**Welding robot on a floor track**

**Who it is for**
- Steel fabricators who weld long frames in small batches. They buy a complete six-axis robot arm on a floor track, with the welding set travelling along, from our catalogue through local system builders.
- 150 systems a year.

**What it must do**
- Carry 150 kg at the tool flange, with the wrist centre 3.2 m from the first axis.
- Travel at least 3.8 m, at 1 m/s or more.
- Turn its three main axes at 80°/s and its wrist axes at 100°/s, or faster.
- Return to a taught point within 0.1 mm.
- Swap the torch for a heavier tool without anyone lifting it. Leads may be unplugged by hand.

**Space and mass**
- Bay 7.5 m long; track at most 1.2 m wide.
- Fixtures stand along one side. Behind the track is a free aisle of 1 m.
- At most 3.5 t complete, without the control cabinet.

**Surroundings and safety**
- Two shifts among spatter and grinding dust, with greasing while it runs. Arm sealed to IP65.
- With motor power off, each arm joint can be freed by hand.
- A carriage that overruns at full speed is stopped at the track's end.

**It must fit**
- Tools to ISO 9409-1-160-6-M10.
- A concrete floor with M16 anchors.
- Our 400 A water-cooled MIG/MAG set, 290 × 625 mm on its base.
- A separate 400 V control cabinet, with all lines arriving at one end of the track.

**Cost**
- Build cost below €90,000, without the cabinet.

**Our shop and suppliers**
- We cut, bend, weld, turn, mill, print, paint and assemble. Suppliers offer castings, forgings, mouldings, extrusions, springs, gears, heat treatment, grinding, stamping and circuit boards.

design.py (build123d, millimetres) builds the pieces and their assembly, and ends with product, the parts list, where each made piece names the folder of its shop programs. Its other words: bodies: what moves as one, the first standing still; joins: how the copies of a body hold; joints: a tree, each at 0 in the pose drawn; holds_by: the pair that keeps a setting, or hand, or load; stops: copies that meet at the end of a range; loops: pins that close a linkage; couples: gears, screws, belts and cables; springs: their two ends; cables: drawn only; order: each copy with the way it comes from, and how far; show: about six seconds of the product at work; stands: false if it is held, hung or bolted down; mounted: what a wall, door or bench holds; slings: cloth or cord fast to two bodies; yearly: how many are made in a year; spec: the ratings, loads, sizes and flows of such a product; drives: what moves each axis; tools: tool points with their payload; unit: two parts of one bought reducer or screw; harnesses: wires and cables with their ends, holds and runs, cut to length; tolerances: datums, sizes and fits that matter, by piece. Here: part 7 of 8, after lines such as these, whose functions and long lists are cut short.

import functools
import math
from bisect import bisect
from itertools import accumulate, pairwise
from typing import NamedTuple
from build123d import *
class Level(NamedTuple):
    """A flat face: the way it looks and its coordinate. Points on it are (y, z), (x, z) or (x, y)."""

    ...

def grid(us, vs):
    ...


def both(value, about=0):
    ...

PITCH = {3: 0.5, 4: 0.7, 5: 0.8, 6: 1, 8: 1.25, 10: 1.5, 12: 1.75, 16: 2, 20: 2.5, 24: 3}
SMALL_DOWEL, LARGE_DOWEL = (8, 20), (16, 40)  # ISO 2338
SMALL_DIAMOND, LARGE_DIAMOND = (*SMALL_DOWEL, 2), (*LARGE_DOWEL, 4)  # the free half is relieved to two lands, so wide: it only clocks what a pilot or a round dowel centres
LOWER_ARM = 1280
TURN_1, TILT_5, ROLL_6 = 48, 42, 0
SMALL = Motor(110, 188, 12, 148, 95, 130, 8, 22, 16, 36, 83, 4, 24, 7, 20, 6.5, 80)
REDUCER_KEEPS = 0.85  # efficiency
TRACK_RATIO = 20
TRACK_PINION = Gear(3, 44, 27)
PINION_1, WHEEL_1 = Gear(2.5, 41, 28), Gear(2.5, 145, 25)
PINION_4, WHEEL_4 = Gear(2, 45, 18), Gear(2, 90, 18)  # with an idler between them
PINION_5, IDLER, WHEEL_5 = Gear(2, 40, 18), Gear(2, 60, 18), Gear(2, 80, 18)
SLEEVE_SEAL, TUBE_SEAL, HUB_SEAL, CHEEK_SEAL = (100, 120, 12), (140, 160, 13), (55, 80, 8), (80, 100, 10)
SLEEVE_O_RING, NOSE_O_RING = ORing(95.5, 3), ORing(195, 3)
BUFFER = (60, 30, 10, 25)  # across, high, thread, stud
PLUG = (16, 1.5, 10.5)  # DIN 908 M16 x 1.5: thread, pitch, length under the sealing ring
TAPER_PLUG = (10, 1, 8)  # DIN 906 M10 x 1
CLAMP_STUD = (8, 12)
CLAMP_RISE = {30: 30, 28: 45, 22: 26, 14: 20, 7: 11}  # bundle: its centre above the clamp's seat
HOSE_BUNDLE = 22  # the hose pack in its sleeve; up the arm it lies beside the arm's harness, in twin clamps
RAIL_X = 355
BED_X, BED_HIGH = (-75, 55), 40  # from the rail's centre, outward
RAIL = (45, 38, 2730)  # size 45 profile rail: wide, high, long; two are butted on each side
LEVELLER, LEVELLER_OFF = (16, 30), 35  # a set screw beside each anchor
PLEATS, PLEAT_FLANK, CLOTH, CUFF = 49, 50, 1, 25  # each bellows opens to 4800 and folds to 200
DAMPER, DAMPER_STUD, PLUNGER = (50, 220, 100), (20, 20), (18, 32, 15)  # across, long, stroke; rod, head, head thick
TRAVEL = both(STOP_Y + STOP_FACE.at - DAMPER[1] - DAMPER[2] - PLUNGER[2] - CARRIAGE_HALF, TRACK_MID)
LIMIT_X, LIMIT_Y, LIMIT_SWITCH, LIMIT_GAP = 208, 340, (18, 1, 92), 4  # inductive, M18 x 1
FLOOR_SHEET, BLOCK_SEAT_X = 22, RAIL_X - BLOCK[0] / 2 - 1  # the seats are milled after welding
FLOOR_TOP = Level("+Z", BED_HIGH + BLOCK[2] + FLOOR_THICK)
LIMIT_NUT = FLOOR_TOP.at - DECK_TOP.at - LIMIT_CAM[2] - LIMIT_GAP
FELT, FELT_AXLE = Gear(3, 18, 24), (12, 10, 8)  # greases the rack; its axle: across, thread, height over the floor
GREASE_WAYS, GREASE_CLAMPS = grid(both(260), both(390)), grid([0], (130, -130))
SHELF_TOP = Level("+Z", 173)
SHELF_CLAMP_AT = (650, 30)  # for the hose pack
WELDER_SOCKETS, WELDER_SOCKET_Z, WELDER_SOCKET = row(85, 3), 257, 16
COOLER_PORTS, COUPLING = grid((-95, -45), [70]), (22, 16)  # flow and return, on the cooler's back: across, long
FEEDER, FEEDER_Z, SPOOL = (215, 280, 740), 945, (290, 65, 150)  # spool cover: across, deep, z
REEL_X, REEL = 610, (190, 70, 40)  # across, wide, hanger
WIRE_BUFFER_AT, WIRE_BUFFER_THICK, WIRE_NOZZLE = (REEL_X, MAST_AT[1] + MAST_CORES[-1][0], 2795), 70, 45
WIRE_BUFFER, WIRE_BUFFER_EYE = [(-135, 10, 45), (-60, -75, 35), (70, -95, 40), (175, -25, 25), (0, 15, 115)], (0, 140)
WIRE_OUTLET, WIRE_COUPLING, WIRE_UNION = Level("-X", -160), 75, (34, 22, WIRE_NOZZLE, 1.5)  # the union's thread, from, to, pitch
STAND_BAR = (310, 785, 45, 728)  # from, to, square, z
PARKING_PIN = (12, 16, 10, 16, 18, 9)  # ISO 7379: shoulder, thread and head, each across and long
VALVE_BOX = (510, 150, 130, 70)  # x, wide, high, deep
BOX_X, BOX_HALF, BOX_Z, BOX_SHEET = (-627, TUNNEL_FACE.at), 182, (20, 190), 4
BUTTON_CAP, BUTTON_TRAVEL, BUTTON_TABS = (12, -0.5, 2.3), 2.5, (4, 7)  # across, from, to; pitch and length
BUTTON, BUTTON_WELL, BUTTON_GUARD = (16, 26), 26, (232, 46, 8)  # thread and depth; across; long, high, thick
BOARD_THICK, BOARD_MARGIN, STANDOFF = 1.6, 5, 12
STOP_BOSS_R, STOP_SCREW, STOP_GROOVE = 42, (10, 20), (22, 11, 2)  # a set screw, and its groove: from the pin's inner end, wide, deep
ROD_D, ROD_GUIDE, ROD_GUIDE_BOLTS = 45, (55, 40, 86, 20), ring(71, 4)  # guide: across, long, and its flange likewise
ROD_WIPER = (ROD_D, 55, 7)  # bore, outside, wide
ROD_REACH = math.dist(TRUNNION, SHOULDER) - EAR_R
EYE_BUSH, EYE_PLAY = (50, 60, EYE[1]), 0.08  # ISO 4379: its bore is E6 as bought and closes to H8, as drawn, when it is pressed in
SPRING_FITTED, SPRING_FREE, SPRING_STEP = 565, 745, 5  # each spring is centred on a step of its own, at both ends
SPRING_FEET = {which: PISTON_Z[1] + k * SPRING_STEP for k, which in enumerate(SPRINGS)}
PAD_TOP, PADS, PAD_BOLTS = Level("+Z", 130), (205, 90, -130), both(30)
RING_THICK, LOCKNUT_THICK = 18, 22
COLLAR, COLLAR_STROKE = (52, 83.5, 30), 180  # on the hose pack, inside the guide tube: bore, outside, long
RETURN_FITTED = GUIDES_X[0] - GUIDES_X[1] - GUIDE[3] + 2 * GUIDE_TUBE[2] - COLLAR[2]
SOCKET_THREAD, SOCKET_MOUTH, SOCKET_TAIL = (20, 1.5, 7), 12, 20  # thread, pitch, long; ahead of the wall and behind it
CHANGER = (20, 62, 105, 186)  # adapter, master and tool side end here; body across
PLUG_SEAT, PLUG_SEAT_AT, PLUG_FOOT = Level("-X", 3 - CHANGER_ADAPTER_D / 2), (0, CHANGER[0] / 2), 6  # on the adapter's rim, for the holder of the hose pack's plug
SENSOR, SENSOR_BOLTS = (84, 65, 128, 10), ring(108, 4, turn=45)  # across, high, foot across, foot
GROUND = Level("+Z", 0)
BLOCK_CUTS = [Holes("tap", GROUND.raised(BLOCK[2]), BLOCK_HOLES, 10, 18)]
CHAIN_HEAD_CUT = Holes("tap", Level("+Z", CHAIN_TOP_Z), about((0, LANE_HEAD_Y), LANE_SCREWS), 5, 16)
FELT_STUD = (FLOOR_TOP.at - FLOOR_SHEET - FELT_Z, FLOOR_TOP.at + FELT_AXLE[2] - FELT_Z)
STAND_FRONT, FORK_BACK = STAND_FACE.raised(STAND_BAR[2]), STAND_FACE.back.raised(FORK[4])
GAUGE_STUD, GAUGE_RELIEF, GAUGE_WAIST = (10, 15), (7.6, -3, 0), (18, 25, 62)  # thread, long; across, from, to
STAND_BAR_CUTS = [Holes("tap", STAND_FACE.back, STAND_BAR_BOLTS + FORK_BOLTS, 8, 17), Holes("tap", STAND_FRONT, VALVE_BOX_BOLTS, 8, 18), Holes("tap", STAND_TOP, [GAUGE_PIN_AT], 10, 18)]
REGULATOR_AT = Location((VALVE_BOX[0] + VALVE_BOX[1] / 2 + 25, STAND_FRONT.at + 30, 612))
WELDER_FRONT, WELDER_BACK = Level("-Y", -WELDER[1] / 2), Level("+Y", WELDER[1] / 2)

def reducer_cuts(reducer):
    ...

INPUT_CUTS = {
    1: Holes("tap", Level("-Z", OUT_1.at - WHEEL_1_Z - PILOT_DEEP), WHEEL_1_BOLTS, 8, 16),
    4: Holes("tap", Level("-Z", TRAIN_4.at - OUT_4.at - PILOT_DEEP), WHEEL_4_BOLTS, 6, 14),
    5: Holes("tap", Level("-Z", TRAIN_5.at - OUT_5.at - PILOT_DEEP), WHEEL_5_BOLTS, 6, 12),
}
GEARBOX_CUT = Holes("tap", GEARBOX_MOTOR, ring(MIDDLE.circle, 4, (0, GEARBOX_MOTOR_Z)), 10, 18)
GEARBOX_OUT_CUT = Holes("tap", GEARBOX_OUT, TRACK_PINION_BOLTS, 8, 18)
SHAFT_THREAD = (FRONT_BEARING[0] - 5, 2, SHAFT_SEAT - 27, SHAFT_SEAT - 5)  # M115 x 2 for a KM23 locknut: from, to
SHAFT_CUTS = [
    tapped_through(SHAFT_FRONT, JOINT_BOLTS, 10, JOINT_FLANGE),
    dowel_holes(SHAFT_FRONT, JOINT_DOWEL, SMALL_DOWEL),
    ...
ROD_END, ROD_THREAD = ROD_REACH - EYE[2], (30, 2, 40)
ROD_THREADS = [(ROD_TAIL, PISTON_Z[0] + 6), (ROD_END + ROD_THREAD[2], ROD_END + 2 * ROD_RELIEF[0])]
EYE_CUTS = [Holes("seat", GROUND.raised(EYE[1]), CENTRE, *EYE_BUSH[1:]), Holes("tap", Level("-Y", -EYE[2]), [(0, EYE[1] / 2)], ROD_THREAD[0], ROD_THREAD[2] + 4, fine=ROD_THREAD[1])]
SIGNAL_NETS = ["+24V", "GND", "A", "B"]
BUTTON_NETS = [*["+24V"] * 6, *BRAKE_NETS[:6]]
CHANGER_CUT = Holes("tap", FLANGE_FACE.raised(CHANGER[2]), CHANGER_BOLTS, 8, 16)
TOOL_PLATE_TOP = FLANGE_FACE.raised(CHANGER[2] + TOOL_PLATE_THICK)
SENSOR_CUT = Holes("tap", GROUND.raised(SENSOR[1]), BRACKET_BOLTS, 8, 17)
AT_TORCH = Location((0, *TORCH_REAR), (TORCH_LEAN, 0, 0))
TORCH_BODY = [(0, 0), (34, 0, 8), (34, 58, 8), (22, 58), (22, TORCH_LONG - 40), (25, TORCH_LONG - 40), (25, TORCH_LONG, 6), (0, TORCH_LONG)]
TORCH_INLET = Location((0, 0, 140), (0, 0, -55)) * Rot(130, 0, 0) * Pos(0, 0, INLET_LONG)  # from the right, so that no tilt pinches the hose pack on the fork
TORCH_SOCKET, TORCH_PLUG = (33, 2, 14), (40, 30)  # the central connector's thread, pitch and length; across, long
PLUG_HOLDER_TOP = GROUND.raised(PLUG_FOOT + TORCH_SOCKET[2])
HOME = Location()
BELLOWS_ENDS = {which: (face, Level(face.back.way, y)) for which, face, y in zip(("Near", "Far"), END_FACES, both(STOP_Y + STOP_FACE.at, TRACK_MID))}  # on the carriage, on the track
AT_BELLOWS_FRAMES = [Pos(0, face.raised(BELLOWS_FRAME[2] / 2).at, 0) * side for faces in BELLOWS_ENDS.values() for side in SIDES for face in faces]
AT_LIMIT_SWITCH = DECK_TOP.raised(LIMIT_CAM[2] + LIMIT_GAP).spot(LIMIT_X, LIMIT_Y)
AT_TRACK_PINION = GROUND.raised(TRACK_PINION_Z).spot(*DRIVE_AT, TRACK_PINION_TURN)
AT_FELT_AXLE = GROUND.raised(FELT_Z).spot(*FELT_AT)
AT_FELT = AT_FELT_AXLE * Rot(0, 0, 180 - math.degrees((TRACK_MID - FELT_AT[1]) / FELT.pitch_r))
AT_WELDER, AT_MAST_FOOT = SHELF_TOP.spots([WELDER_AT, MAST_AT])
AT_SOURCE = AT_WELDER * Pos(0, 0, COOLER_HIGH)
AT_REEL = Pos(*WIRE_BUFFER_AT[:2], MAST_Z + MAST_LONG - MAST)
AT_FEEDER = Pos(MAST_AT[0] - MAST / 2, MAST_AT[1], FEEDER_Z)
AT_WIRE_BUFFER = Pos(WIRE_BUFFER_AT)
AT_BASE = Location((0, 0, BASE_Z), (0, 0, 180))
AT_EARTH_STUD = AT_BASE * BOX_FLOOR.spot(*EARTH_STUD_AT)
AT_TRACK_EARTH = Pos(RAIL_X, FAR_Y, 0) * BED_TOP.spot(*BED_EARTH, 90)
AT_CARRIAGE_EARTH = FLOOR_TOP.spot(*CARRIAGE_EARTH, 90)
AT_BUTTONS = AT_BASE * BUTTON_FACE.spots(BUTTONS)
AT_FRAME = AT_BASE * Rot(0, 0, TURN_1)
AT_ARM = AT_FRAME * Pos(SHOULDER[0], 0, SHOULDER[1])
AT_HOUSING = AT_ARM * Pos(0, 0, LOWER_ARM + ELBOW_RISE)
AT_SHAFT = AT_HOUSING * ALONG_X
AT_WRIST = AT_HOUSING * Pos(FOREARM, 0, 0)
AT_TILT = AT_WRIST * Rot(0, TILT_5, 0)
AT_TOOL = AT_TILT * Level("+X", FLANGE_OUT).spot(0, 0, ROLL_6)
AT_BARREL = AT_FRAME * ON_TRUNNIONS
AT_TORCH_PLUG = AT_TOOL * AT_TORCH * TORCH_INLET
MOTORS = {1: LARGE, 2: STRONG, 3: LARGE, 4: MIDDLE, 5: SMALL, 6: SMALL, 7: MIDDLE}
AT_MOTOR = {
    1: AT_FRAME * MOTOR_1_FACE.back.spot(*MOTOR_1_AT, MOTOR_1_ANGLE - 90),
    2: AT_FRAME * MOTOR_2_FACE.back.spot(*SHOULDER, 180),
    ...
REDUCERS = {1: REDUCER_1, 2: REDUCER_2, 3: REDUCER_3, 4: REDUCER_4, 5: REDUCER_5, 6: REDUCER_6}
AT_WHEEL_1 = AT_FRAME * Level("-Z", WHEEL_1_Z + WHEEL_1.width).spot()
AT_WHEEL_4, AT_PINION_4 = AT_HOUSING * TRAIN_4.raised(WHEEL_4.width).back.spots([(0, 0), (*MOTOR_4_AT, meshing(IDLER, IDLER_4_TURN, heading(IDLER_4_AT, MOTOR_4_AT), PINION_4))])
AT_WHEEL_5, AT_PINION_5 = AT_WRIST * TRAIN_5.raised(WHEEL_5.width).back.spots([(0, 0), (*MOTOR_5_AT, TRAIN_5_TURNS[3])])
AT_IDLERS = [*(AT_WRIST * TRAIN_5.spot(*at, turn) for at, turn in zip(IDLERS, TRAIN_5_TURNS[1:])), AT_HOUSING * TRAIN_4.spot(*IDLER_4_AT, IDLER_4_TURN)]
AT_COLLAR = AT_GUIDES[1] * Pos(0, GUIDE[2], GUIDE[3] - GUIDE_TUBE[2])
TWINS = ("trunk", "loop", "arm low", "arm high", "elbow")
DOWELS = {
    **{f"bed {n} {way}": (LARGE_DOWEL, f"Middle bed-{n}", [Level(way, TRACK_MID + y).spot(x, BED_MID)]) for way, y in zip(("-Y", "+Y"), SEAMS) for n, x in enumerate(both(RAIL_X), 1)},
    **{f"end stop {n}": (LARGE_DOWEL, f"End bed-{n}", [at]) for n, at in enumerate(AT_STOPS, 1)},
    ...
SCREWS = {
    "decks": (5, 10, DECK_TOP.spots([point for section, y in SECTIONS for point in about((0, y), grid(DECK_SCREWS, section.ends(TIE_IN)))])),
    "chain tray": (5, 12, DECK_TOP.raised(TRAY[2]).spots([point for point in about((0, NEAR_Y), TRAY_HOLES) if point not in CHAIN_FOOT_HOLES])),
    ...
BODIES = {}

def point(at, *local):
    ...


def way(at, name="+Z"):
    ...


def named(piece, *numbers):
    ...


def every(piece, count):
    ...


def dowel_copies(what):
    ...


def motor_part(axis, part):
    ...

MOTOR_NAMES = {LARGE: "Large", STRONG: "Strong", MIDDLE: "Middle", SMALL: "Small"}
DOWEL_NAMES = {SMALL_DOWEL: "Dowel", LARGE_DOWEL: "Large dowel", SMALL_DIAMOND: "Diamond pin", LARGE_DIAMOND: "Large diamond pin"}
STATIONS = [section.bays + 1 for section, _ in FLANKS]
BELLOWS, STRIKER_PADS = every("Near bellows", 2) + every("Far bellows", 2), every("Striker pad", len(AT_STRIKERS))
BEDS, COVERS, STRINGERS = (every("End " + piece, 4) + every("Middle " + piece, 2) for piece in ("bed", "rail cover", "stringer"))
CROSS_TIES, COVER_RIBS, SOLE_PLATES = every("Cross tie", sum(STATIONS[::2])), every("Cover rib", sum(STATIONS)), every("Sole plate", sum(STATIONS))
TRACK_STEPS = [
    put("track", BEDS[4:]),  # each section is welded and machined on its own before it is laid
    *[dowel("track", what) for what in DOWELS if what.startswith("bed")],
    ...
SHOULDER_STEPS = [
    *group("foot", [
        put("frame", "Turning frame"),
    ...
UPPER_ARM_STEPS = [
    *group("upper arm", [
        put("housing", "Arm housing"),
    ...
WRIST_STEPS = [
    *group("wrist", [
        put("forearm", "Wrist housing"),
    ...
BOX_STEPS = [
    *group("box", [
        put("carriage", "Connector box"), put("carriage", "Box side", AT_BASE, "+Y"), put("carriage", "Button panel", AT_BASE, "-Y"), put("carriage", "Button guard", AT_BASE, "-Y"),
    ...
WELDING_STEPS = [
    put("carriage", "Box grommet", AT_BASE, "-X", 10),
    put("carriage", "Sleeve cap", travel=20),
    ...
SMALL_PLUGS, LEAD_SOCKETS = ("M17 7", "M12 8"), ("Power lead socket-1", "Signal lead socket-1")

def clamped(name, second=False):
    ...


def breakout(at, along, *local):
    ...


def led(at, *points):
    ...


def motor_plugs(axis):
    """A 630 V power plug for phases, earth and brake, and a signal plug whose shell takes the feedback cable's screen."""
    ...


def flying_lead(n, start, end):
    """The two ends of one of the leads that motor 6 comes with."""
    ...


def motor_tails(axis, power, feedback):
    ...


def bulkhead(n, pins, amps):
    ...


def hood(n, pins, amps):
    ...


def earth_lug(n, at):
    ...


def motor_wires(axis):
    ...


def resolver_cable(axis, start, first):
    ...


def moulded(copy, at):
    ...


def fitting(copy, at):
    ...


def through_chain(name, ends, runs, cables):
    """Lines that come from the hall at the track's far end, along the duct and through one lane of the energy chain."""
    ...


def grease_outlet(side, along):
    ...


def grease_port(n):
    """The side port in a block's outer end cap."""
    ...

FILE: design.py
def down_to_block(n):
    x, y = GREASE_WAYS[n - 1]
    return [[0.85 * x, 0.95 * y, FLOOR_TOP.at + 35], [x, y, FLOOR_TOP.at - FLOOR_SHEET / 2]]


def lead(name, start, end, long, points, cables, **run):
    return {"name": name, "ends": {"a": start, "b": end}, "runs": [{"via": ["a", long, *points, "b"], **run}], "cables": [{**cable, "from": "a", "to": "b"} for cable in cables]}


ARM_HARNESS = {
    "name": "Arm",
    "after": "@wrist",
    "ends": {
        "power": bulkhead(1, 32, 16), "brakes": {"board": "Brake board-1", "ref": "J1"},
        **{end: {"board": "Measuring board-1", "ref": ref, "keyed": "labels"} for end, ref in (("r123", "J1"), ("r456", "J2"))},
        **{name: end for axis in range(1, 7) for name, end in motor_plugs(axis).items()},
        "earth": earth_lug(1, AT_EARTH_STUD),
    },
    "holds": {
        **{name: clamped(name) for name in ("box", "trunk", "loop", "arm low", "arm high", "elbow", "bar", "gear case", "cheek")},
        "in box": breakout(AT_BASE, "+X", -420, 0, 70), "shoulder": breakout(AT_FRAME, "+Z", 0, 0, 815), "left": breakout(AT_HOUSING, "+Y", PADS[0], 60, 168),
        "motor 1": breakout(AT_FRAME, "-Z", -25, 350, 790), "motor 2": breakout(AT_FRAME, "+Y", 40, 240, 800),
        "motor 3": breakout(AT_HOUSING, "-Z", 280, 235, -90), "motor 4": breakout(AT_HOUSING, (-1, 0.4, 0.2), 130, 190, 215),
        "motor 5": breakout(AT_WRIST, (-0.5, -1, 0.2), -525, 30, -22),
    },
    "runs": [
        {"via": ["power", 210, "in box", 61, "box"], "cover": "ties"},
        ["brakes", 155, "in box"], ["r123", 155, "in box"], ["r456", 185, "in box"], ["earth", 150, "in box"],
        # a loose sleeve of silicone-coated glass fibre keeps off hands, spatter and arc light, and lets each core twist by itself
        {"via": ["box", 1080, *led(AT_BASE, (-150, 0, 45), (-30, 0, 80), (0, 0, 200), (0, 0, 400)), "trunk", 35, "shoulder"], "cover": "sleeve"},
        {"via": ["shoulder", 460, *led(AT_FRAME, (-15, 70, 895), (-30, 260, 890)), "motor 1"], "cover": "braid"}, *motor_tails(1, 160, 160),
        {"via": ["shoulder", 305, *led(AT_FRAME, (15, 65, 880), (30, 160, 835)), "motor 2"], "cover": "braid"}, *motor_tails(2, 170, 180),
        {"via": ["shoulder", 730, *led(AT_FRAME, (-35, -55, 895), (-80, -105, 810), (-75, -110, 560), (-50, -140, 440)), "loop"], "cover": "sleeve"},
        {"via": ["loop", 1400, *led(AT_FRAME, (110, -360, 430), (170, -480, 475), (300, -490, 580), (315, -480, 715), (325, -390, 800), (345, -320, 900), (365, -350, 1150)),
                 "arm low", 270, "arm high"], "cover": "orange sleeve"},
        {"via": ["arm high", 1170, *led(AT_ARM, (30, -340, 1150), (10, -420, 1260), (110, -540, 1310), (210, -570, 1430), (215, -520, 1590)),
                 "elbow", 243, "bar", 178, "left"], "cover": "sleeve"},
        {"via": ["left", 390, *led(AT_HOUSING, (230, 200, 110)), "motor 3"], "cover": "braid"}, *motor_tails(3, 200, 160),
        {"via": ["left", 175, "motor 4"], "cover": "braid"}, *motor_tails(4, 175, 180),
        {"via": ["left", 540, *led(AT_HOUSING, (150, 150, 160), (-100, 125, 145)), "gear case", 2270,
                 *led(AT_HOUSING, (-420, 110, 140), (-500, 55, 70), (-440, 0, 0), (-250, 0, 0), (400, 0, -20)),
                 *led(AT_WRIST, (-640, 0, 0), (-480, 70, 30), (-340, 148, 55)), "cheek"], "cover": "braid"},
        {"via": ["cheek", 560, *led(AT_WRIST, (-175, 142, 42), (-155, 140, 0), (-200, 140, -45), (-330, 135, -45), (-470, 85, -38)), "motor 5"], "cover": "braid"}, *motor_tails(5, 130, 135),
        {"via": ["cheek", 110, "m6"], "cover": "braid"}, ["cheek", 120, "f6"],
    ],
    "wires": [wire for axis in range(1, 7) for wire in motor_wires(axis)] + [["PE", "power.28", "earth.1", "4 mm2 green-yellow"]]
    + [[net, f"power.{pin}", f"brakes.{to}", f"0.75 mm2 {colour}", 4.5] for net, pin, to, colour in (("RELEASE", 25, 7, "orange"), ("+24V", 26, 8, "red"), ("GND", 27, 16, "blue"))],
    "cables": [resolver_cable(axis, "r123" if axis < 4 else "r456", (axis - 1) % 3 * 8 + 1) for axis in range(1, 7)],
}
MOTOR_6_LEADS = [  # they twist along axis 5, and loop round the trunnion's mouth to their sockets
    {"name": "Motor 6 power", "after": "Socket nut-1", "ends": flying_lead(0, "motor", "socket"),
     "runs": [{"via": ["motor", 355, *led(AT_TILT, (0, 90, -8)), *led(AT_WRIST, (15, 140, -25), (60, 148, -20), (65, 148, 25), (10, 150, 44)), "socket"], "cover": "braid"}],
     "wires": [[net, f"motor.{pin}", f"socket.{pin}", *wire] for pin, (net, _, _, *wire) in enumerate(motor_wires(6), 1)]},
    {"name": "Motor 6 feedback", "after": "Socket nut-1", "ends": flying_lead(1, "motor", "socket"),
     "runs": [["motor", 375, *led(AT_TILT, (0, 90, 8)), *led(AT_WRIST, (35, 158, -5), (80, 161, 25), (60, 158, 68), (0, 152, 80)), "socket"]],
     "cables": [resolver_cable(6, "motor", 1) | {"to": "socket"}]},
]
SIGNAL_HARNESS = {
    "name": "Signal",
    "after": "Measuring board-1",
    "ends": {"signal": bulkhead(2, 6, 10), "board": {"board": "Measuring board-1", "ref": "J3"}},
    "runs": [{"via": ["signal", 120, "board"], "cover": "twisted"}],
    "wires": [[net, f"signal.{pin}", f"board.{pin}", f"AWG22 {colour}", 0.3] for pin, (net, colour) in enumerate(zip(SIGNAL_NETS, ("red", "blue", "green", "yellow")), 1)],
}
BUTTON_HARNESS = {
    "name": "Brake release",
    "after": "Button nut-1",
    "ends": {"board": {"board": "Brake board-1", "ref": "J2"},
             **{f"b{n}": {"on": f"Release button-{n}", "by": "solder", "at": point(at, 0, 0, -BUTTON[1] - BUTTON_TABS[1]), "out": way(at, "-Z"), "row": way(at, "+X"), "pitch": 2 * BUTTON_TABS[0]}
                for n, at in enumerate(AT_BUTTONS, 1)}},
    "holds": {"fan": breakout(AT_BASE, "+Z", sum(BOX_X) / 2, -80, 85)},
    "runs": [{"via": ["board", 36, "fan"], "cover": "ties"}, *[["fan", long, f"b{n}"] for n, long in enumerate((135, 105, 90, 90, 105, 135), 1)]],
    "wires": [[net, f"board.{k + 1}", f"b{k % 6 + 1}.{k // 6 + 1}", f"0.5 mm2 flex {'red' if k < 6 else 'orange'}", 0.9] for k, net in enumerate(BUTTON_NETS)],
}
WELDING_SOCKETS = [moulded("Socket panel-1", AT_SOURCE * WELDER_FRONT.raised(WELDER_SOCKET).spot(x, WELDER_SOCKET_Z)) for x in WELDER_SOCKETS]
WELDER_REAR = [moulded("Power source-1", AT_SOURCE * WELDER_BACK.spot(x, z)) for x, z in ((-80, 90), (-80, 190), (-20, 330))]
AT_VALVE_PORTS = Level("+Y", STAND_FRONT.at + VALVE_BOX[3]).spots(grid(both(30, VALVE_BOX[0]), [STAND_BAR[3] - 100]))
AT_CHANGER_PORTS = [AT_TOOL * Rot(0, 0, turn) * Level("-X", -CHANGER[3] / 2).spot(0, CHANGER[1] - 14) for turn in (-12, 6)]  # air, and the lock's sensor
AT_PLUG_PORTS = [AT_TORCH_PLUG * Rot(0, 0, turn) * Level("+X", TORCH_PLUG[0] / 2).spot(0, 13) for turn in (-40, -80)]
CHANGER_LINES = ("PU air hose 4x2.5", "lock sensor robot cable")
SLACK_LOOP = [(-260, 70, -35), (-345, 290, -100), (-400, 520, -185), (-335, 545, -210), (-245, 320, -125), (-205, 50, 10)]  # from the wire buffer
HOSE_PACK = {
    "name": "Hose pack",
    "ends": {"source": WELDING_SOCKETS[2], "valves": moulded("Valve box-1", AT_VALVE_PORTS[1]), "torch": moulded("Torch plug-1", AT_TORCH_PLUG * Pos(0, 0, TORCH_PLUG[1])),
             **{end: fitting("Cooler-1", AT_WELDER * WELDER_BACK.raised(COUPLING[1]).spot(*at)) for end, at in zip(("flow", "return"), COOLER_PORTS)}},
    "holds": {**{name: clamped(name, name in TWINS) for name in ("shelf", *TWINS, "tray")},
              "stand": breakout(HOME, "+Y", 762, -250, 290), "cooler": breakout(HOME, "-X", 695, SHELF_CLAMP_AT[1], SHELF_TOP.at + CLAMP_RISE[HOSE_BUNDLE])},
    "runs": [
        {"via": ["source", 770, [1020, -530, 630], [967, -530, 513], [877, -525, 414], [780, -500, 340], "stand", 335, [765, -60, 215], "cooler", 46, "shelf"], "cover": "sleeve"},
        # through the riser's side and up axis 1, then beside the arm's harness over axes 2 and 3
        {"via": ["shelf", 1590, [540, 30, 250], [450, 30, 375], [349, 30, 422], [150, 35, 475], [35, 25, 590], *led(AT_FRAME, (0, -27, 200), (0, -27, 420)), "trunk",
                 700, *led(AT_FRAME, (0, -60, 860), (-5, -125, 865), (-18, -160, 760), (-55, -150, 560), (-62, -165, 455)), "loop",
                 1400, *led(AT_FRAME, (88, -378, 430), (150, -502, 475), (278, -515, 580), (287, -490, 715), (297, -390, 800), (317, -320, 900), (337, -350, 1150)),
                 "arm low", 270, "arm high",
                 1200, *led(AT_ARM, (2, -340, 1150), (-18, -430, 1260), (85, -560, 1310), (180, -590, 1430), (187, -530, 1590)), "elbow",
                 345, *led(AT_HOUSING, (150, -190, 195)), "tray"], "cover": "sleeve"},
        # the loop behind the tray holds what the wrist's turns draw through the guide tube
        {"via": ["tray", 3540, *led(AT_HOUSING, (-160, -170, 250), (-340, -290, 260), (-510, -290, 280), (-580, -150, 300), (-460, -15, 325), (-200, 0, 345), (200, 0, 369), (590, 0, 369),
                                    (950, -40, 290), (1400, -90, 170), (1680, -120, 135)), *led(AT_TOOL, (-150, 215, 90)), "torch"], "cover": "conduit 23"},
        ["flow", 380, [815, 270, 225], [770, 140, 205], "cooler"], ["return", 465, [835, 300, 220], [760, 150, 200], "cooler"],
        ["valves", 620, [560, -440, 590], [680, -380, 420], "stand"]],
    "cables": [  # the water goes from the cooler to the torch, back through the welding cable's jacket, and from that cable's plug to the cooler
        {"kind": "water-cooled welding robot cable", "d": 11, "from": "source", "to": "torch", "amps": 400},
        {"kind": "blue PU water hose 6x4", "d": 6, "from": "flow", "to": "torch"}, {"kind": "red PU water hose 6x4", "d": 6, "from": "source", "to": "return"},
        *[{"kind": kind, "d": 6, "from": "source", "to": "torch"} for kind in ("PU gas hose", "torch control robot cable")],
        *[{"kind": kind, "d": 4, "from": "valves", "to": "torch"} for kind in CHANGER_LINES]],
}
GREASE_TUBE = {"kind": "PA grease hose 4x2.5", "d": 4}
GREASE_LINES = [  # one metered outlet each; the blocks get their hoses first, and these are led up through the floor as the carriage is lowered
    lead("Rack grease", grease_outlet("-X", -10), fitting("Felt pinion axle-1", AT_FELT_AXLE * Pos(0, 0, FELT_STUD[1])), 285, [[-200, 215, 195]], [GREASE_TUBE]) | {"after": "@carriage"},
    *[lead(f"Block {n} grease", grease_outlet(side, 25), grease_port(n), 325, down_to_block(n), [GREASE_TUBE]) | {"after": f"Rail block-{n}"} for n, side in ((2, "-X"), (4, "+X"))],
    {"name": "Front blocks grease", "after": "Rail block-1",
     "ends": {"left": grease_outlet("-Y", -12), "right": grease_outlet("-Y", 12), "block 1": grease_port(1), "block 3": grease_port(3)},
     "holds": {name: clamped(name) | {"after": "@carriage"} for name in ("grease rear", "grease front")},
     "runs": [["left", 115, "grease rear"], ["right", 115, "grease rear"], ["grease rear", 270, "grease front"], *[["grease front", 500, *down_to_block(n), f"block {n}"] for n in (1, 3)]],
     "cables": [{**GREASE_TUBE, "from": "left", "to": "block 1"}, {**GREASE_TUBE, "from": "right", "to": "block 3"}]},
]
HARNESSES = [
    ARM_HARNESS,
    *MOTOR_6_LEADS,
    *GREASE_LINES,
    SIGNAL_HARNESS,
    BUTTON_HARNESS,
    HOSE_PACK,
    lead("Changer air", fitting("Torch plug-1", AT_PLUG_PORTS[0]), fitting("Changer master-1", AT_CHANGER_PORTS[0]), 295, led(AT_TOOL, (-70, 125, 110), (-130, 70, 60)), [{"kind": CHANGER_LINES[0], "d": 4}]),
    lead("Changer lock", moulded("Torch plug-1", AT_PLUG_PORTS[1]), {"on": "Changer master-1", "by": "M8 3", "at": point(AT_CHANGER_PORTS[1]), "out": way(AT_CHANGER_PORTS[1])},
         370, led(AT_TOOL, (-75, 155, 110), (-165, 70, 60)), [{"kind": CHANGER_LINES[1], "d": 4}]),
    through_chain(
        "Robot cables",
        {"power": hood(1, 32, 16), "signal": hood(2, 6, 10), **motor_plugs(7), "earth": earth_lug(3, AT_CARRIAGE_EARTH),
         "limit": {"on": "Limit switch-1", "by": "M12 4", "at": point(AT_LIMIT_SWITCH, 0, 0, LIMIT_SWITCH[2]), "out": [0, 0, 1]}},
        [["head", 1285, [-20, -220, 400], [110, -10, 410], [340, 5, 440], [600, 0, 460], "power"],
         ["head", 1255, [-5, -230, 415], [130, -30, 435], [340, -15, 450], [600, -90, 490], "signal"],
         ["head", 850, [-60, -220, 380], [-100, -300, 260], [40, -340, 215], "m7"],
         ["head", 650, [-45, -250, 360], [-60, -290, 290], [50, -300, 250], "f7"],
         ["head", 585, [-70, -260, 370], [-120, -220, 230], "earth"],
         ["head", 1030, [-20, -240, 370], [110, -40, 345], [200, 280, 335], "limit"]],
        [{"kind": "screened robot power chain cable, 28 cores", "d": 22, "to": "power", "amps": 15.6}, {"kind": "screened robot signal chain cable", "d": 7, "to": "signal", "amps": 0.3},
         {"kind": "screened servo chain cable", "d": 11, "to": "m7", "amps": 9}, {"kind": "screened resolver chain cable", "d": 6, "to": "f7", "amps": 0.05},
         {"kind": "green-yellow 10 mm2 bonding chain cable", "d": 6.5, "to": "earth"}, {"kind": "sensor chain cable", "d": 4.5, "to": "limit", "amps": 0.1}]),
    through_chain(
        "Welding supply",
        {"mains": WELDER_REAR[0], "return": WELDER_REAR[1]},
        [["head", 1545, [15, -220, 390], [130, -20, 390], [340, 8, 392], [620, 90, 400], [740, 300, 460], [840, 310, 495], "mains"],
         ["head", 1565, [30, -230, 390], [140, -40, 390], [340, -12, 392], [640, 70, 410], [750, 290, 540], [840, 310, 595], "return"]],
        [{"kind": "4x4 mains chain cable", "d": 13, "to": "mains", "amps": 22}, {"kind": "screened fieldbus chain cable", "d": 7, "to": "mains"},
         {"kind": "welding return chain cable", "d": 16, "to": "return"}, {"kind": "PU gas hose", "d": 8, "to": "return"}]),
    through_chain(
        "Air",
        {"air": fitting("Air regulator-1", REGULATOR_AT * Level("+Y", 25).spot())},
        [["head", 1440, [50, -240, 410], [160, -60, 425], [340, -28, 435], [550, -110, 480], [605, -330, 590], "air"]],
        [{"kind": "blue PU hose 10x6.5", "d": 10, "to": "air"}]),
    through_chain(
        "Valve control",
        {"valves": {"on": "Valve box-1", "by": "M12 8", "at": point(AT_VALVE_PORTS[0]), "out": [0, 1, 0]}},
        [["head", 1305, [70, -260, 400], [175, -75, 410], [340, -38, 415], [460, -110, 480], [475, -330, 610], "valves"]],
        [{"kind": "valve control chain cable", "d": 6, "to": "valves", "amps": 0.5}]),
    {"name": "Track earth",
     "ends": {"stud": earth_lug(2, AT_TRACK_EARTH), "hall": {"by": "open", "at": point(AT_TRACK_EARTH, 140, 0, -30), "out": way(AT_TRACK_EARTH, "-X")}},
     "runs": [["stud", 150, "hall"]], "wires": [["PE", "stud.1", "hall.1", "10 mm2 green-yellow"]], "after": "Earth stud-2"},
    lead("Feeder lead", WELDER_REAR[2], moulded("Wire feeder-1", AT_FEEDER * GROUND.back.spot(-FEEDER[0] / 2, 0)), 405, [[950, 290, 725], [1045, 305, 790]],
         [{"kind": "feeder control cable", "d": 9, "amps": 4}]),
    # the crash signal goes on in the torch's control cable, and from the power source by the fieldbus
    lead("Collision mount lead", moulded("Collision mount-1", AT_TOOL * Level("+Y", SENSOR[0] / 2 + 2).spot(0, TOOL_PLATE_TOP.at + 24)),
         moulded("Torch body-1", AT_TOOL * AT_TORCH * Rot(0, 0, 20) * Level("-Y", -TORCH_BODY[1][0]).spot(0, 34)), 130, [], [{"kind": "sensor cable", "d": 4, "amps": 0.1}]),
    lead("Buffer loop", moulded("Wire buffer-1", AT_WIRE_BUFFER * Level("-Z", -110).spot(-60, 0)), moulded("Buffer coupling-1", AT_WIRE_BUFFER * Level("-Z", -36).spot(WIRE_OUTLET.at - 42, 0)), 400,
         led(AT_WIRE_BUFFER, (-135, 0, -225)), [{"kind": "sensor cable", "d": 6, "amps": 0.1}]),
    lead("Buffer sensor lead", moulded("Wire buffer-1", AT_WIRE_BUFFER * Level("-Z", -50).spot(175, 0)), moulded("Wire feeder-1", AT_FEEDER * Level("-X", -FEEDER[0]).spot(-20, 440)), 1410,
         [[795, 315, 2500], [812, 305, 2220], [839, 295, 1756], [890, 285, 1450]], [{"kind": "sensor cable", "d": 6, "amps": 0.1}]),
]


def guided(body, at, *points):
    return [[body, place] for place in led(at, *points)]


def liner_clamp(name):
    return ["housing", clamped(name)["at"], clamped(name)["along"]]


CORDS = [  # the cord that the wire buffer hangs on, and the welding wire's conduits as Bowden cables
    {"d": 3, "finish": "steel", "through": guided("carriage", AT_REEL, (0, 0, -REEL[0] - REEL[2])) + guided("wire buffer", AT_WIRE_BUFFER, (0, 0, WIRE_BUFFER_EYE[1] + 4))},
    {"d": 28, "finish": "black rubber",
     "through": guided("carriage", AT_FEEDER, (-55, 0, FEEDER[2]), (-85, 0, FEEDER[2] + 110), (-275, 0, 1190)) + guided("wire buffer", AT_WIRE_BUFFER, (25, 0, -110 - WIRE_NOZZLE))},
    # this one slides in the tray's two rings, and draws on its loop for the reach and for the wrist's turns
    {"d": 16, "finish": "black rubber",
     "through": [*guided("wire buffer", AT_WIRE_BUFFER, (WIRE_OUTLET.at - WIRE_COUPLING, 0, 0), (-285, 70, -30), *SLACK_LOOP[1:-1], (-205, 60, 45)), *guided("housing", AT_HOUSING, (-600, 150, 150), (-250, 125, 205)),
                 liner_clamp("liner rear"), liner_clamp("liner front"), *guided("housing", AT_HOUSING, (900, 25, 205), (1300, -65, 165)), *guided("forearm", AT_WRIST, (30, -90, 135)),
                 *guided("flange", AT_TOOL, (-45, 180, -10)), ["flange", point(AT_TOOL * AT_TORCH, -10, -8, 0), way(AT_TOOL, "-Z")]]},
]

# ======== The product

BLACK, DARK, GREY, WHITE, RED = "black paint", "#2b2e32 paint", "#9a9fa3 paint", "#dfe3e6 paint", "#c0181c plastic"
IRON, MILD, C45, GEAR_STEEL = "ductile iron", "mild steel S235", "steel C45", "case-hardening steel 16MnCr5"
STOP_STEEL, ROD_STEEL = "structural steel S355", "alloy steel 42CrMo4"
ALUMINIUM, CAST_ALUMINIUM = "aluminium 6061-T6", "aluminium A356"
WELDING_SET, TORCH = "MIG/MAG power source 400 A with water cooler", "push-pull robot welding torch 500 A, water-cooled"
GEARBOX_NAME, CHANGER_NAME = "hypoid servo gearbox 20:1, flange output", "robot tool changer 150 kg"
DAMPER_NAME, BUTTON_NAME = "hydraulic buffer 1.8 kJ, 100 stroke, M20 stud", "panel push button 16 mm, momentary, flush, 3 A"
VALVES_NAME = "pneumatic valve box 24 V with filter regulator, for the tool changer"
BELLOWS_NAME = f"guideway bellows of spatter-proof coated fabric, {PLEATS} folds {PLEAT_FLANK} deep, 200 to 4800 long, with steel end frames"
CHAIN_NAME, FELT_NAME = "energy chain 110 x 40 inside, R 166", "felt lubricating pinion module 3, 18 teeth, on its axle with an M10 stud"


def made(material, finish, *names, **words):
    return {name: {"folder": name.lower().replace(" ", "_"), "material": material, "finish": finish, **words} for name in names}


def bought(what, finish, kg, material="steel", **words):
    return {"bought": what, "finish": finish, "material": material, "grams": round(1000 * kg), **words}


def tapped(*sets):
    return [{"male": False, "d": holes.d, "pitch": holes.pitch, "from": point(at), "to": point(at, 0, 0, -holes.depth)}
            for holes in sets if holes.kind == "tap" for at in holes.level.spots(holes.points)]


def stud(d, start, end, pitch=0, male=True, at=HOME):
    return [{"male": male, "d": d, "pitch": pitch or PITCH[d], "from": point(at, 0, 0, start), "to": point(at, 0, 0, end)}]


def motor_pieces(motor):
    what = f"AC servo motor 400 V {motor.rated} N m with keyed shaft, 24 V holding brake, resolver and thermistor"
    parts = {"case": (BLACK, 0.3, "aluminium"), "stator": ("copper", 0.38, "steel"), "rotor": ("steel", 0.2, "steel"), "brake": ("blackened steel", 0.1, "steel"),
             "resolver": ("steel", 0.02, "steel"), "O-ring": ("black rubber", 0.0001, "rubber NBR")}
    return {f"{MOTOR_NAMES[motor]} motor {part}": bought(what, finish, share * motor.kg, material) for part, (finish, share, material) in parts.items()}


def reducer_pieces(axis, reducer):
    what = f"cycloidal reducer {reducer.ratio}:1, {reducer.rated} N m, with main bearings"
    threads = {"carrier": reducer_cuts(reducer), "input": [INPUT_CUTS[axis]] if axis in INPUT_CUTS else []}
    parts = {"case": (BLACK, 0.34), "carrier": ("steel", 0.45), "discs": ("steel", 0.118), "input": ("steel", 0.02), "bearing": ("steel", 0.035),
             "seal": ("black rubber", 0.002), "spigot O-ring": ("black rubber", 0.0001), "output O-ring": ("black rubber", 0.0001)}
    return {f"Reducer {axis} {part}": bought(what, finish, share * reducer.kg, "rubber NBR" if "rubber" in finish else "steel", threads=tapped(*threads.get(part, [])))
            for part, (finish, share) in parts.items()}


def bearing_pieces(name, what, kg, inner=0.5):
    return {f"{name} bearing {which} ring": bought(what, "steel", share * kg) for which, share in (("inner", inner), ("outer", 1 - inner))}


def joined(copies, carriers, counts, how):
    """Joins the copies to their carriers in turn, so many to each."""
    owners = [carrier for carrier, count in zip(carriers, counts) for _ in range(count)]
    return [[copy, owner, how] for copy, owner in zip(copies, owners)]


def hinge(name, on, body, at, side="+Z", span=(), drawn=0):
    return {"name": name, "type": "hinge", "on": on, "moves": body, "at": point(at), "axis": way(at, side), **({"range": [end - drawn for end in span]} if span else {})}


def gears(follows, drive, follower, driver, *between):
    return {"follows": follows, "drive": drive, "ratio": -driver.teeth / follower.teeth, "between": between}


def reduces(follows, axis):
    return {"follows": follows, "drive": f"axis {axis}", "ratio": REDUCERS[axis].ratio, "between": [f"Reducer {axis} input-1", f"Reducer {axis} carrier-1"], "unit": True}


def drive(joint, axis, ratio, speed, most=math.inf):
    """What the motor gives through its gearing, up to the reducer's rating."""
    motor = MOTORS[axis]
    return {"joint": joint, "by": [motor_part(axis, "stator"), motor_part(axis, "rotor")], "speed": speed, "brake": True,
            "rated": round(min(motor.rated * ratio * REDUCER_KEEPS, most), -1), "peak": round(min(motor.peak * ratio * REDUCER_KEEPS, 2.5 * most), -1)}


product = {
    "name": "Six-axis welding robot on a floor track",
    "yearly": 150,
    "pieces": {
        **made(MILD, DARK, "End bed", "Middle bed", "Cross tie", "Cover rib", "End stringer", "Middle stringer", "Splice plate", "Sole plate", "End stop", "Limit cam", "Striker pad"),
        **made(MILD, DARK, "Shelf rib", "Mast beam"),
        **made(MILD, DARK, "Carriage floor", "Riser front", "Riser back", "Riser side", "Riser top"),
        **made(MILD, DARK, "Service cover", "Adapter plate", "Shelf arm", "Shelf beam", "Shelf deck"),
        **made(MILD, WHITE, "End deck", "Middle deck", "Chain tray", "End duct", "Middle duct", "Joint strap"),
        **made(MILD, GREY, "Stand post", "Tool fork"),
        **made(MILD, GREY, "Stand bar", threads=tapped(*STAND_BAR_CUTS)),
        **made(MILD, "zinc steel", "Horn seat", "Socket bracket"),
        **made(C45, "blackened steel", "Gauge pin", threads=stud(GAUGE_STUD[0], GAUGE_RELIEF[1], -GAUGE_STUD[1])),
        **made(MILD, BLACK, "Connector box", "Box side", "Button panel", "Button guard", "Box rim", "Box lid", "Loop bar", "Buffer block"),
        **made("stainless steel 304", "stainless steel", "End rail cover", "Middle rail cover"),
        **made("rubber NBR", "black rubber", "Cable cover gasket", "Gear cover gasket", "Box gasket", "Deck wiper"),
        **made(ALUMINIUM, "aluminium", "Bumper bar", "Mast foot", "Jib gusset", "Changer adapter", "Tool plate", "Torch bracket"),
        **made("aluminium 6063-T6", "aluminium", "Mast", "Jib"),
        **made(ALUMINIUM, BLACK, "Tray foot", "Hose guide", "Guide tube"),
        **made("aluminium 5052-H32", BLACK, "Hose tray"),
        **made(CAST_ALUMINIUM, BLACK, "Gear cover", "Balancer cap", "Wrist housing", "Wrist cable cover", "Wrist gear cover", "Tilt housing"),
        **made(IRON, BLACK, "Base", "Turning frame", "Lower arm", "Arm housing", "Arm extender", "Balancer barrel"),
        **made(IRON, BLACK, "Tube shaft", threads=stud(SHAFT_THREAD[0], *SHAFT_THREAD[2:], SHAFT_THREAD[1]) + tapped(*SHAFT_CUTS)),
        **made(MILD, BLACK, "Rod eye", threads=tapped(*EYE_CUTS)),

        **made(ROD_STEEL, "chrome", "Piston rod", threads=[thread for ends in ROD_THREADS for thread in stud(ROD_THREAD[0], *ends, ROD_THREAD[1])]),
        **made(STOP_STEEL, "blackened steel", "Axis 1 stop pin", "Axis 3 stop pin"),
        **made(C45, "blackened steel", "Seal ring", "Motor plate", "Ear washer", "Piston", "Ear pin", "Trunnion pin", "Cable sleeve", "Cable tube", "Drive flange"),
        **made(C45, "steel", "Tilt trunnion", "Idler pin", "Idler shaft"),
        **made(C45, "nickel", "Tool flange"),
        **made(GEAR_STEEL, "steel", "Track pinion", "Axis 1 pinion", "Axis 1 wheel", "Axis 4 pinion", "Axis 4 wheel", "Axis 5 pinion", "Idler", "Axis 5 wheel"),
        **made("spring steel", "blackened steel", "Outer spring", "Middle spring", "Inner spring", "Return spring"),
        **made("FR4", "green", "Measuring board", "Brake board"),
        **made("PA6-GF30", "black plastic", "Plug holder", threads=stud(TORCH_SOCKET[0], PLUG_FOOT, PLUG_HOLDER_TOP.at, TORCH_SOCKET[1])),
        **{name: piece for motor in MOTOR_NAMES for name, piece in motor_pieces(motor).items()},
        "Small motor case with leads": motor_pieces(SMALL)["Small motor case"],
        **{f"{which} lead socket": bought(f"bulkhead socket {plug}-pole, rear mounting M20 x 1.5", "nickel", 0.03, "brass", threads=stud(SOCKET_THREAD[0], 0, SOCKET_THREAD[2], SOCKET_THREAD[1]))
           for which, plug in zip(("Power", "Signal"), SMALL_PLUGS)},
        "Socket nut": bought("lock nut M20 x 1.5", "nickel", 0.005, "brass", threads=stud(SOCKET_THREAD[0], 0, 3, SOCKET_THREAD[1], False)),
        **{name: piece for pair in REDUCERS.items() for name, piece in reducer_pieces(*pair).items()},
        "Gearbox case": bought(GEARBOX_NAME, "aluminium", 7, "aluminium", threads=tapped(GEARBOX_CUT)),
        "Gearbox input": bought(GEARBOX_NAME, "steel", 0.4),
        "Gearbox output": bought(GEARBOX_NAME, "steel", 6, threads=tapped(GEARBOX_OUT_CUT)),
        **bearing_pieces("Front", "cylindrical roller bearing NU1024, 120 x 180 x 28", 2.5),
        **bearing_pieces("Cradle", "spherical plain bearing GE50, maintenance-free, 50 x 75 x 35", 0.56),
        **bearing_pieces("Cheek", "ball bearing 61916-2RS C4, 80 x 110 x 16", 0.4),
        **bearing_pieces("Small", "cylindrical roller bearing NUP204 C3, 20 x 47 x 14", 0.12, inner=0.3),
        **{name + " seal": bought("shaft seal DIN 3760 {} x {} x {}".format(*size), "black rubber", 0.06, "rubber NBR")
           for name, size in {"Sleeve": SLEEVE_SEAL, "Tube": TUBE_SEAL, "Hub": HUB_SEAL, "Cheek": CHEEK_SEAL}.items()},
        "Eye bush": bought("plain bearing bush ISO 4379 {} x {}, cut to {}, with graphite plugs".format(*EYE_BUSH), "bronze", 0.3, "bronze"),
        **{name + " O-ring": {"bought": "ORING {}x{}".format(*seal), "material": "rubber NBR"} for name, seal in {"Sleeve": SLEEVE_O_RING, "Nose": NOSE_O_RING}.items()},
        "Rail": bought(f"profile rail size 45, {RAIL[2]} long", "steel", 28),
        "Rail block": bought("ball runner block size 45, long", "steel", 3.6, threads=tapped(*BLOCK_CUTS)),
        "Rack": bought("gear rack module 3, 29 x 29, with hardened and ground teeth", "blackened steel", 26.5),
        **{f"{which} bellows": bought(BELLOWS_NAME, "black fabric", 1.4, "fabric") for which in BELLOWS_ENDS},
        "Bellows frame": bought(BELLOWS_NAME, BLACK, 0.22),
        "Felt pinion": bought(FELT_NAME, "#8a8a84 felt", 0.02, "felt"),
        "Felt pinion axle": bought(FELT_NAME, "steel", 0.09, threads=stud(FELT_AXLE[1], *FELT_STUD)),
        "Lubricator": bought("battery lubricator, 400 cm3 of fluid grease, five metered outlets", "black plastic", 1.5, "PA6-GF30"),
        "Guide ring": bought("piston guide strip ISO 10766, bronze-filled PTFE 9.5 x 2.5, scarf-cut for a 274 bore", "#6b5a45 plastic", 0.06, "PTFE", flexible=True),
        "Rod wiper": bought("metal-cased rod wiper {} x {} x {}".format(*ROD_WIPER), "black rubber", 0.015, "rubber NBR"),
        "Rod guide": bought("flanged bronze guide bush {} x {} x {} with graphite plugs, to our drawing".format(ROD_D, *ROD_GUIDE[:2]), "bronze", 0.9, "bronze"),
        "Buffer": bought("polyurethane buffer 60 x 30, M10 stud", "black rubber", 0.15, "polyurethane rubber", threads=stud(BUFFER[2], 0, -BUFFER[3])),
        "Thin buffer": bought("polyurethane buffer 60 x 15, 90 Shore A, M10 stud", "black rubber", 0.12, "polyurethane rubber", threads=stud(BUFFER[2], 0, -BUFFER[3])),
        "Track buffer": bought(DAMPER_NAME, "blackened steel", 2, threads=stud(DAMPER_STUD[0], 0, -DAMPER_STUD[1])),
        "Track buffer plunger": bought(DAMPER_NAME, "chrome", 0.4),
        "Limit switch": bought("inductive proximity switch M18 x 1, 24 V, 8 mm range, with lock nut", "nickel", 0.06, "brass", threads=stud(LIMIT_SWITCH[0], 0, LIMIT_NUT, LIMIT_SWITCH[1])),
        **{name: bought(CHAIN_NAME, "black plastic", kg, "PA6-GF30") for name, kg in (("Energy chain", 7), ("Chain foot", 0.03))},
        "Chain head": bought(CHAIN_NAME, "black plastic", 0.2, "PA6-GF30", threads=tapped(CHAIN_HEAD_CUT)),
        **{name: bought(f"strain relief block for a 110 wide energy chain, {half} half", "black plastic", 0.1, "PA6-GF30") for name, half in (("Line clamp", "lower"), ("Line clamp cap", "upper"))},
        "Sleeve cap": bought("split rubber cable hood for an 88 mm bore", "black rubber", 0.05, "rubber EPDM"),
        "Hose collar": bought("split detent collar for a size 23 conduit, slips at 250 N", "black plastic", 0.25, "PA6-GF30"),
        "Hose trumpet": bought("sliding trumpet for a size 23 conduit, 66 mm seat", "black plastic", 0.2, "PA6-GF30"),
        "Grommet": bought("rubber grommet for a 110 mm hole, 10 mm panel", "black rubber", 0.04, "rubber EPDM"),
        "Box grommet": bought("split rubber grommet for a 60 mm hole, 4 mm panel, 28 mm bundle", "black rubber", 0.03, "rubber EPDM"),
        "Release button": bought(BUTTON_NAME, "stainless steel", 0.014, "stainless steel 304", threads=stud(BUTTON[0], 0, -15, 1)),
        "Release button cap": bought(BUTTON_NAME, "stainless steel", 0.002, "stainless steel 304"),
        "Button nut": bought("push button's panel nut M16 x 1", "nickel", 0.002, "brass", threads=stud(BUTTON[0], 0, 3, 1, False)),
        "Cooler": bought(WELDING_SET, RED, 14),
        "Cooler tank": bought(WELDING_SET, "white plastic", 0.3, "HDPE"),
        "Cooler cap": bought(WELDING_SET, "black plastic", 0.02, "HDPE"),
        "Power source": bought(WELDING_SET, RED, 34),
        "Control panel": bought(WELDING_SET, "#c9cbd0 plastic", 0.6, "ABS"),
        "Socket panel": bought(WELDING_SET, "black plastic", 0.6, "ABS"),
        "Wire feeder": bought("four-roll wire feeder with spool holder", "black plastic", 16, "ABS"),
        "Wire buffer": bought("welding wire buffer", RED, 1.2, "ABS", threads=stud(*WIRE_UNION, at=WIRE_OUTLET.spot())),
        "Buffer coupling": bought("wire conduit's union nut M34 x 1.5", "black plastic", 0.15, "PA6-GF30", threads=stud(*WIRE_UNION, male=False)),
        "Cord reel": bought("tool balancer 2 to 4 kg, M10 hanger", "black plastic", 2.5, threads=stud(10, 0, 18)),
        "Valve box": bought(VALVES_NAME, WHITE, 1.6),
        "Air regulator": bought(VALVES_NAME, "#1f4fb4 plastic", 0.3, "PA6-GF30"),
        "Changer master": bought(CHANGER_NAME, BLACK, 3.4, "aluminium"),
        "Changer module": bought(CHANGER_NAME, "#2a3566 plastic", 0.2, "PA6-GF30"),
        "Changer tool side": bought(CHANGER_NAME, BLACK, 2.4, "aluminium", threads=tapped(CHANGER_CUT)),
        "Collision mount": bought("torch collision mount", "aluminium", 1.2, "aluminium", threads=tapped(SENSOR_CUT)),
        "Torch drive": bought(TORCH, RED, 0.6, "PA6-GF30"),
        "Torch body": bought(TORCH, "black plastic", 1.1, "PA6-GF30", threads=stud(TORCH_SOCKET[0], 0, TORCH_SOCKET[2], TORCH_SOCKET[1], at=AT_TORCH * TORCH_INLET)),
        "Torch neck": bought(TORCH, "chrome", 0.5, "brass"),
        "Torch plug": bought("central hose pack connector 500 A with gas, water and control contacts, union nut M33 x 2", "black plastic", 0.2, "brass",
                             threads=stud(TORCH_SOCKET[0], 0, TORCH_SOCKET[2] + 2 * TORCH_SOCKET[1], TORCH_SOCKET[1], False)),
        "Parking pin": bought("shoulder screw ISO 7379 12 x 16, M10", "blackened steel", 0.04, threads=stud(PARKING_PIN[2], 0, -PARKING_PIN[3])),
        "Panel socket": bought("heavy-duty bulkhead socket, modular inserts", "aluminium", 0.25, "aluminium"),
        **{f"Cable clamp {bundle}": bought(f"lined cable clamp {bundle} mm, M8 stud", "black plastic", bundle / 400, threads=stud(CLAMP_STUD[0], 0, -CLAMP_STUD[1])) for bundle in CLAMP_RISE},
        **{f"Twin clamp {bundle}": bought(f"lined twin cable clamp {bundle} and {HOSE_BUNDLE} mm, M8 stud", "black plastic", 0.1, threads=stud(CLAMP_STUD[0], 0, -CLAMP_STUD[1])) for bundle in (28, 22)},
        "Standoff": bought("hexagon standoff M3 x 12, male and female", "brass", 0.003, "brass", threads=stud(3, 0, -6) + stud(3, STANDOFF, STANDOFF - 7, male=False)),
        "Earth stud": bought("earth stud M6 with lock washer and nut", "brass", 0.015, "brass", threads=stud(6, 0, -10)),
        "Oil plug": bought("screw plug DIN908 M16x1.5 with copper sealing ring", "zinc steel", 0.024, threads=stud(PLUG[0], 0, -PLUG[2], PLUG[1])),
        "Locknut": bought("slotted nut KM23, M115 x 2", "steel", 1.1, threads=stud(SHAFT_THREAD[0], 0, LOCKNUT_THICK, SHAFT_THREAD[1], False)),
        "Taper plug": bought("taper screw plug DIN906 M10x1, steel, hexagon socket 5", "zinc steel", 0.004, threads=stud(TAPER_PLUG[0], 0, -TAPER_PLUG[2], TAPER_PLUG[1])),
        "Circlip": bought("shaft circlip DIN 471 20 x 1.2, groove 19 x 1.3", "blackened steel", 0.001, "spring steel", flexible=True),
        "Earth nut": {"bought": "ISO4032 M6"},
        "Blanking screw": {"bought": "ISO4026 M10x12", "finish": "blackened steel"},
        "Clamp nut": {"bought": "ISO4032 M8"},
        **{name: {"bought": "ISO2338 {}x{}".format(*size)} for name, size in (("Dowel", SMALL_DOWEL), ("Large dowel", LARGE_DOWEL))},
        **{DOWEL_NAMES[size]: bought("diamond pin {} m6 x {}, hardened, with lands {} wide".format(*size), "steel", kg) for size, kg in ((SMALL_DIAMOND, 0.007), (LARGE_DIAMOND, 0.052))},
        **{name: {"bought": "ISO4026 M{}x{}".format(*size), "finish": "blackened steel"} for name, size in (("Set screw", STOP_SCREW), ("Levelling screw", LEVELLER))},
        "Rod nut": bought("all-metal lock nut M30 x 2", "zinc steel", 0.26, threads=stud(ROD_THREAD[0], 0, 30, ROD_THREAD[1], False)),
        "Base bolt": {"bought": "ISO4017 M24x70"},
        **{f"Screw M{size}x{long}": {"bought": f"ISO4762 M{size}x{long}", "finish": "blackened steel"} for size, long, _ in SCREWS.values()},
    },
    "bodies": BODIES,
    "joins": [
        *joined(CROSS_TIES, BEDS[::2], STATIONS[::2], "weld"),
        *joined(CROSS_TIES, BEDS[1::2], STATIONS[1::2], "weld"),
        *joined(COVER_RIBS, BEDS, STATIONS, "weld"),
        *joined(COVER_RIBS, STRINGERS, STATIONS, "weld"),
        *[[bed, sole, how] for sole, bed, how in joined(SOLE_PLATES, BEDS, STATIONS, "rests")],  # the site's anchors draw them down
        *[[end, side, "weld"] for end in ("Riser front-1", "Riser back-1") for side in named("Riser side", 1, 2)],
        *[[wall, deck, "weld"] for wall in ["Riser front-1", "Riser back-1", *named("Riser side", 1, 2)] for deck in ("Carriage floor-1", "Riser top-1")],
        *[[f"Shelf beam-{n}", other, "weld"] for n in (1, 2) for other in (f"Shelf arm-{n}", "Shelf deck-1", "Mast beam-1")],
        ["Mast beam-1", "Shelf deck-1", "weld"],
        *[[pad, "Carriage floor-1", "weld"] for pad in STRIKER_PADS],
        *joined(every("Bellows frame", len(AT_BELLOWS_FRAMES)), BELLOWS, [2] * len(BELLOWS), "glue"),  # their maker bonds each cuff to its end frame
        *joined(every("Shelf rib", 6), every("Shelf arm", 2), (3, 3), "weld"),
        *[[side, other, "weld"] for side in ("Box side-1", "Button panel-1") for other in ("Connector box-1", "Box rim-1")],
        ["Box rim-1", "Connector box-1", "weld"],
        ["Button guard-1", "Button panel-1", "weld"],
        # the keyed hubs are warmed to 150 C and slid on at the bench
        *[[f"Axis {axis} pinion-1", motor_part(axis, "rotor"), "press"] for axis in (1, 4, 5)],
        *[[f"Reducer {axis} input-1", motor_part(axis, "rotor"), "press"] for axis in (2, 3, 6)],
        ["Ear pin-1", "Lower arm-1", "press"],
        ["Eye bush-1", "Rod eye-1", "press"],
        ["Rod wiper-1", "Rod guide-1", "press"],
        ["Sleeve cap-1", "Cable sleeve-1", "press"],
        *[[f"Hose trumpet-{n}", f"Hose guide-{n}", "press"] for n in (1, 2)],
        ["Cable tube-1", "Drive flange-1", "press"],
        ["Idler shaft-1", "Arm housing-1", "press"],
        *[[f"{pin}-{n}", hole, "press"] for n in (1, 2) for pin, hole in (("Cradle bearing outer ring", "Balancer barrel-1"), ("Idler pin", "Wrist housing-1"))],
        *[[copy, host, "press"] for what, (_, host, _) in DOWELS.items() for copy in dowel_copies(what)],
        *[[f"Small bearing outer ring-{n}", f"Idler-{n}", "press"] for n in (1, 2, 3)],
        *[[f"{seal} seal-1", f"{bore}-1", "press"] for seal, bore in (("Sleeve", "Turning frame"), ("Tube", "Seal ring"), ("Hub", "Gear cover"), ("Cheek", "Wrist housing"))],
        ["Cheek bearing outer ring-1", "Wrist housing-1", "press"],
        ["Cheek bearing inner ring-1", "Tilt trunnion-1", "press"],
    ],
    "joints": [
        {"name": "track", "type": "slide", "on": "track", "moves": "carriage", "at": [RAIL_X, 0, BED_HIGH + RAIL[1]], "axis": [0, 1, 0], "range": TRAVEL},
        hinge("axis 1", "carriage", "frame", AT_FRAME, "+Z", both(170), TURN_1),  # the controller keeps the arm clear of the mast
        hinge("axis 2", "frame", "lower arm", AT_ARM, "+Y", (-65, 85)),
        hinge("axis 3", "lower arm", "housing", AT_ARM * Pos(0, 0, LOWER_ARM), "+Y", (-180, 70)),
        hinge("axis 4", "housing", "forearm", AT_SHAFT, "+Z", both(300)),
        hinge("axis 5", "forearm", "tilt", AT_WRIST, "+Y", both(130), TILT_5),
        hinge("axis 6", "tilt", "flange", AT_TOOL, "+Z", both(360), ROLL_6),
        hinge("track pinion", "carriage", "track pinion", AT_TRACK_PINION),
        hinge("felt pinion", "carriage", "felt pinion", AT_FELT),
        hinge("rotor 7", "carriage", "rotor 7", AT_MOTOR[7]),
        hinge("wheel 1", "frame", "wheel 1", AT_WHEEL_1),
        hinge("rotor 1", "frame", "rotor 1", AT_MOTOR[1]),
        hinge("rotor 2", "frame", "rotor 2", AT_MOTOR[2], "-Z"),
        hinge("rotor 3", "housing", "rotor 3", AT_MOTOR[3]),
        hinge("wheel 4", "housing", "wheel 4", AT_WHEEL_4),
        hinge("idler 3", "housing", "idler 3", AT_IDLERS[2], "-Z"),
        hinge("rotor 4", "housing", "rotor 4", AT_PINION_4),
        hinge("wheel 5", "forearm", "wheel 5", AT_WHEEL_5),
        hinge("idler 1", "forearm", "idler 1", AT_IDLERS[0], "-Z"),
        hinge("idler 2", "forearm", "idler 2", AT_IDLERS[1], "-Z"),
        hinge("rotor 5", "forearm", "rotor 5", AT_PINION_5),
        hinge("rotor 6", "tilt", "rotor 6", AT_MOTOR[6]),
        hinge("balancer swing", "frame", "barrel", AT_BARREL, "+Y", both(18)),
        {"name": "balancer stroke", "type": "slide", "on": "barrel", "moves": "rod", "at": point(AT_BARREL), "axis": way(AT_BARREL), "range": [-1, 215]},
        {"name": "hose return", "type": "slide", "on": "housing", "moves": "hose collar", "at": point(AT_COLLAR), "axis": way(AT_COLLAR), "range": [0, COLLAR_STROKE]},
        *[{"name": f"button {n}", "type": "slide", "on": "carriage", "moves": f"button {n}", "at": point(at), "axis": way(at, "-Z"), "range": [0, BUTTON_TRAVEL]} for n, at in enumerate(AT_BUTTONS, 1)],
        {"name": "buffer cord", "type": "cord", "on": "carriage", "moves": "wire buffer", "at": point(AT_REEL, 0, 0, -REEL[0] - REEL[2]), "axis": [0, 0, -1], "range": [0, 500],
         "holds_by": "load"},  # the reel's spring bears its weight, and the wire's conduit draws it down when the arm reaches out
    ],
    "stops": [{"joint": "track", "at": end, "between": [f"Striker pad-{n}", f"Track buffer plunger-{n}"]} for end, n in zip(TRAVEL, (1, 3))]
    + [{"joint": "hose return", "at": end, "between": ["Hose collar-1", stop]} for end, stop in ((0, "Hose guide-2"), (COLLAR_STROKE, "Hose trumpet-1"))],
    "loops": [{"between": ["rod", "lower arm"], "at": point(AT_BARREL, 0, 0, ROD_REACH), "axis": way(AT_BARREL, "+Y")}],
    "couples": [
        {"follows": "track pinion", "drive": "track", "ratio": math.degrees(1 / TRACK_PINION.pitch_r), "between": ["Track pinion-1", "Rack-1"]},
        {"follows": "felt pinion", "drive": "track", "ratio": math.degrees(1 / FELT.pitch_r), "between": ["Felt pinion-1", "Rack-1"]},
        {"follows": "rotor 7", "drive": "track pinion", "ratio": TRACK_RATIO, "between": ["Gearbox input-1", "Gearbox output-1"], "unit": True},
        reduces("wheel 1", 1),
        gears("rotor 1", "wheel 1", PINION_1, WHEEL_1, "Axis 1 pinion-1", "Axis 1 wheel-1"),
        reduces("rotor 2", 2),
        reduces("rotor 3", 3),
        reduces("wheel 4", 4),
        gears("idler 3", "wheel 4", IDLER, WHEEL_4, "Idler-3", "Axis 4 wheel-1"),
        gears("rotor 4", "idler 3", PINION_4, IDLER, "Axis 4 pinion-1", "Idler-3"),
        reduces("wheel 5", 5),
        gears("idler 1", "wheel 5", IDLER, WHEEL_5, "Idler-1", "Axis 5 wheel-1"),
        gears("idler 2", "idler 1", IDLER, IDLER, "Idler-2", "Idler-1"),
        gears("rotor 5", "idler 2", PINION_5, IDLER, "Axis 5 pinion-1", "Idler-2"),
        reduces("rotor 6", 6),
    ],
    "springs": [
        *[{"copy": f"{which} spring-1", "from": ["barrel", point(AT_BARREL, 0, 0, foot + SPRING_FITTED)], "to": ["rod", point(AT_BARREL, 0, 0, foot)]} for which, foot in SPRING_FEET.items()],
        {"copy": "Return spring-1", "from": ["housing", point(AT_COLLAR, 0, 0, COLLAR[2] + RETURN_FITTED)], "to": ["hose collar", point(AT_COLLAR, 0, 0, COLLAR[2])]},
    ],
    "slings": [[bellows, "track", "carriage"] for bellows in BELLOWS],
    "tolerances": {"together": [["Lower arm", "Buffer block"]]},
    "harnesses": HARNESSES,
    "cables": CORDS,
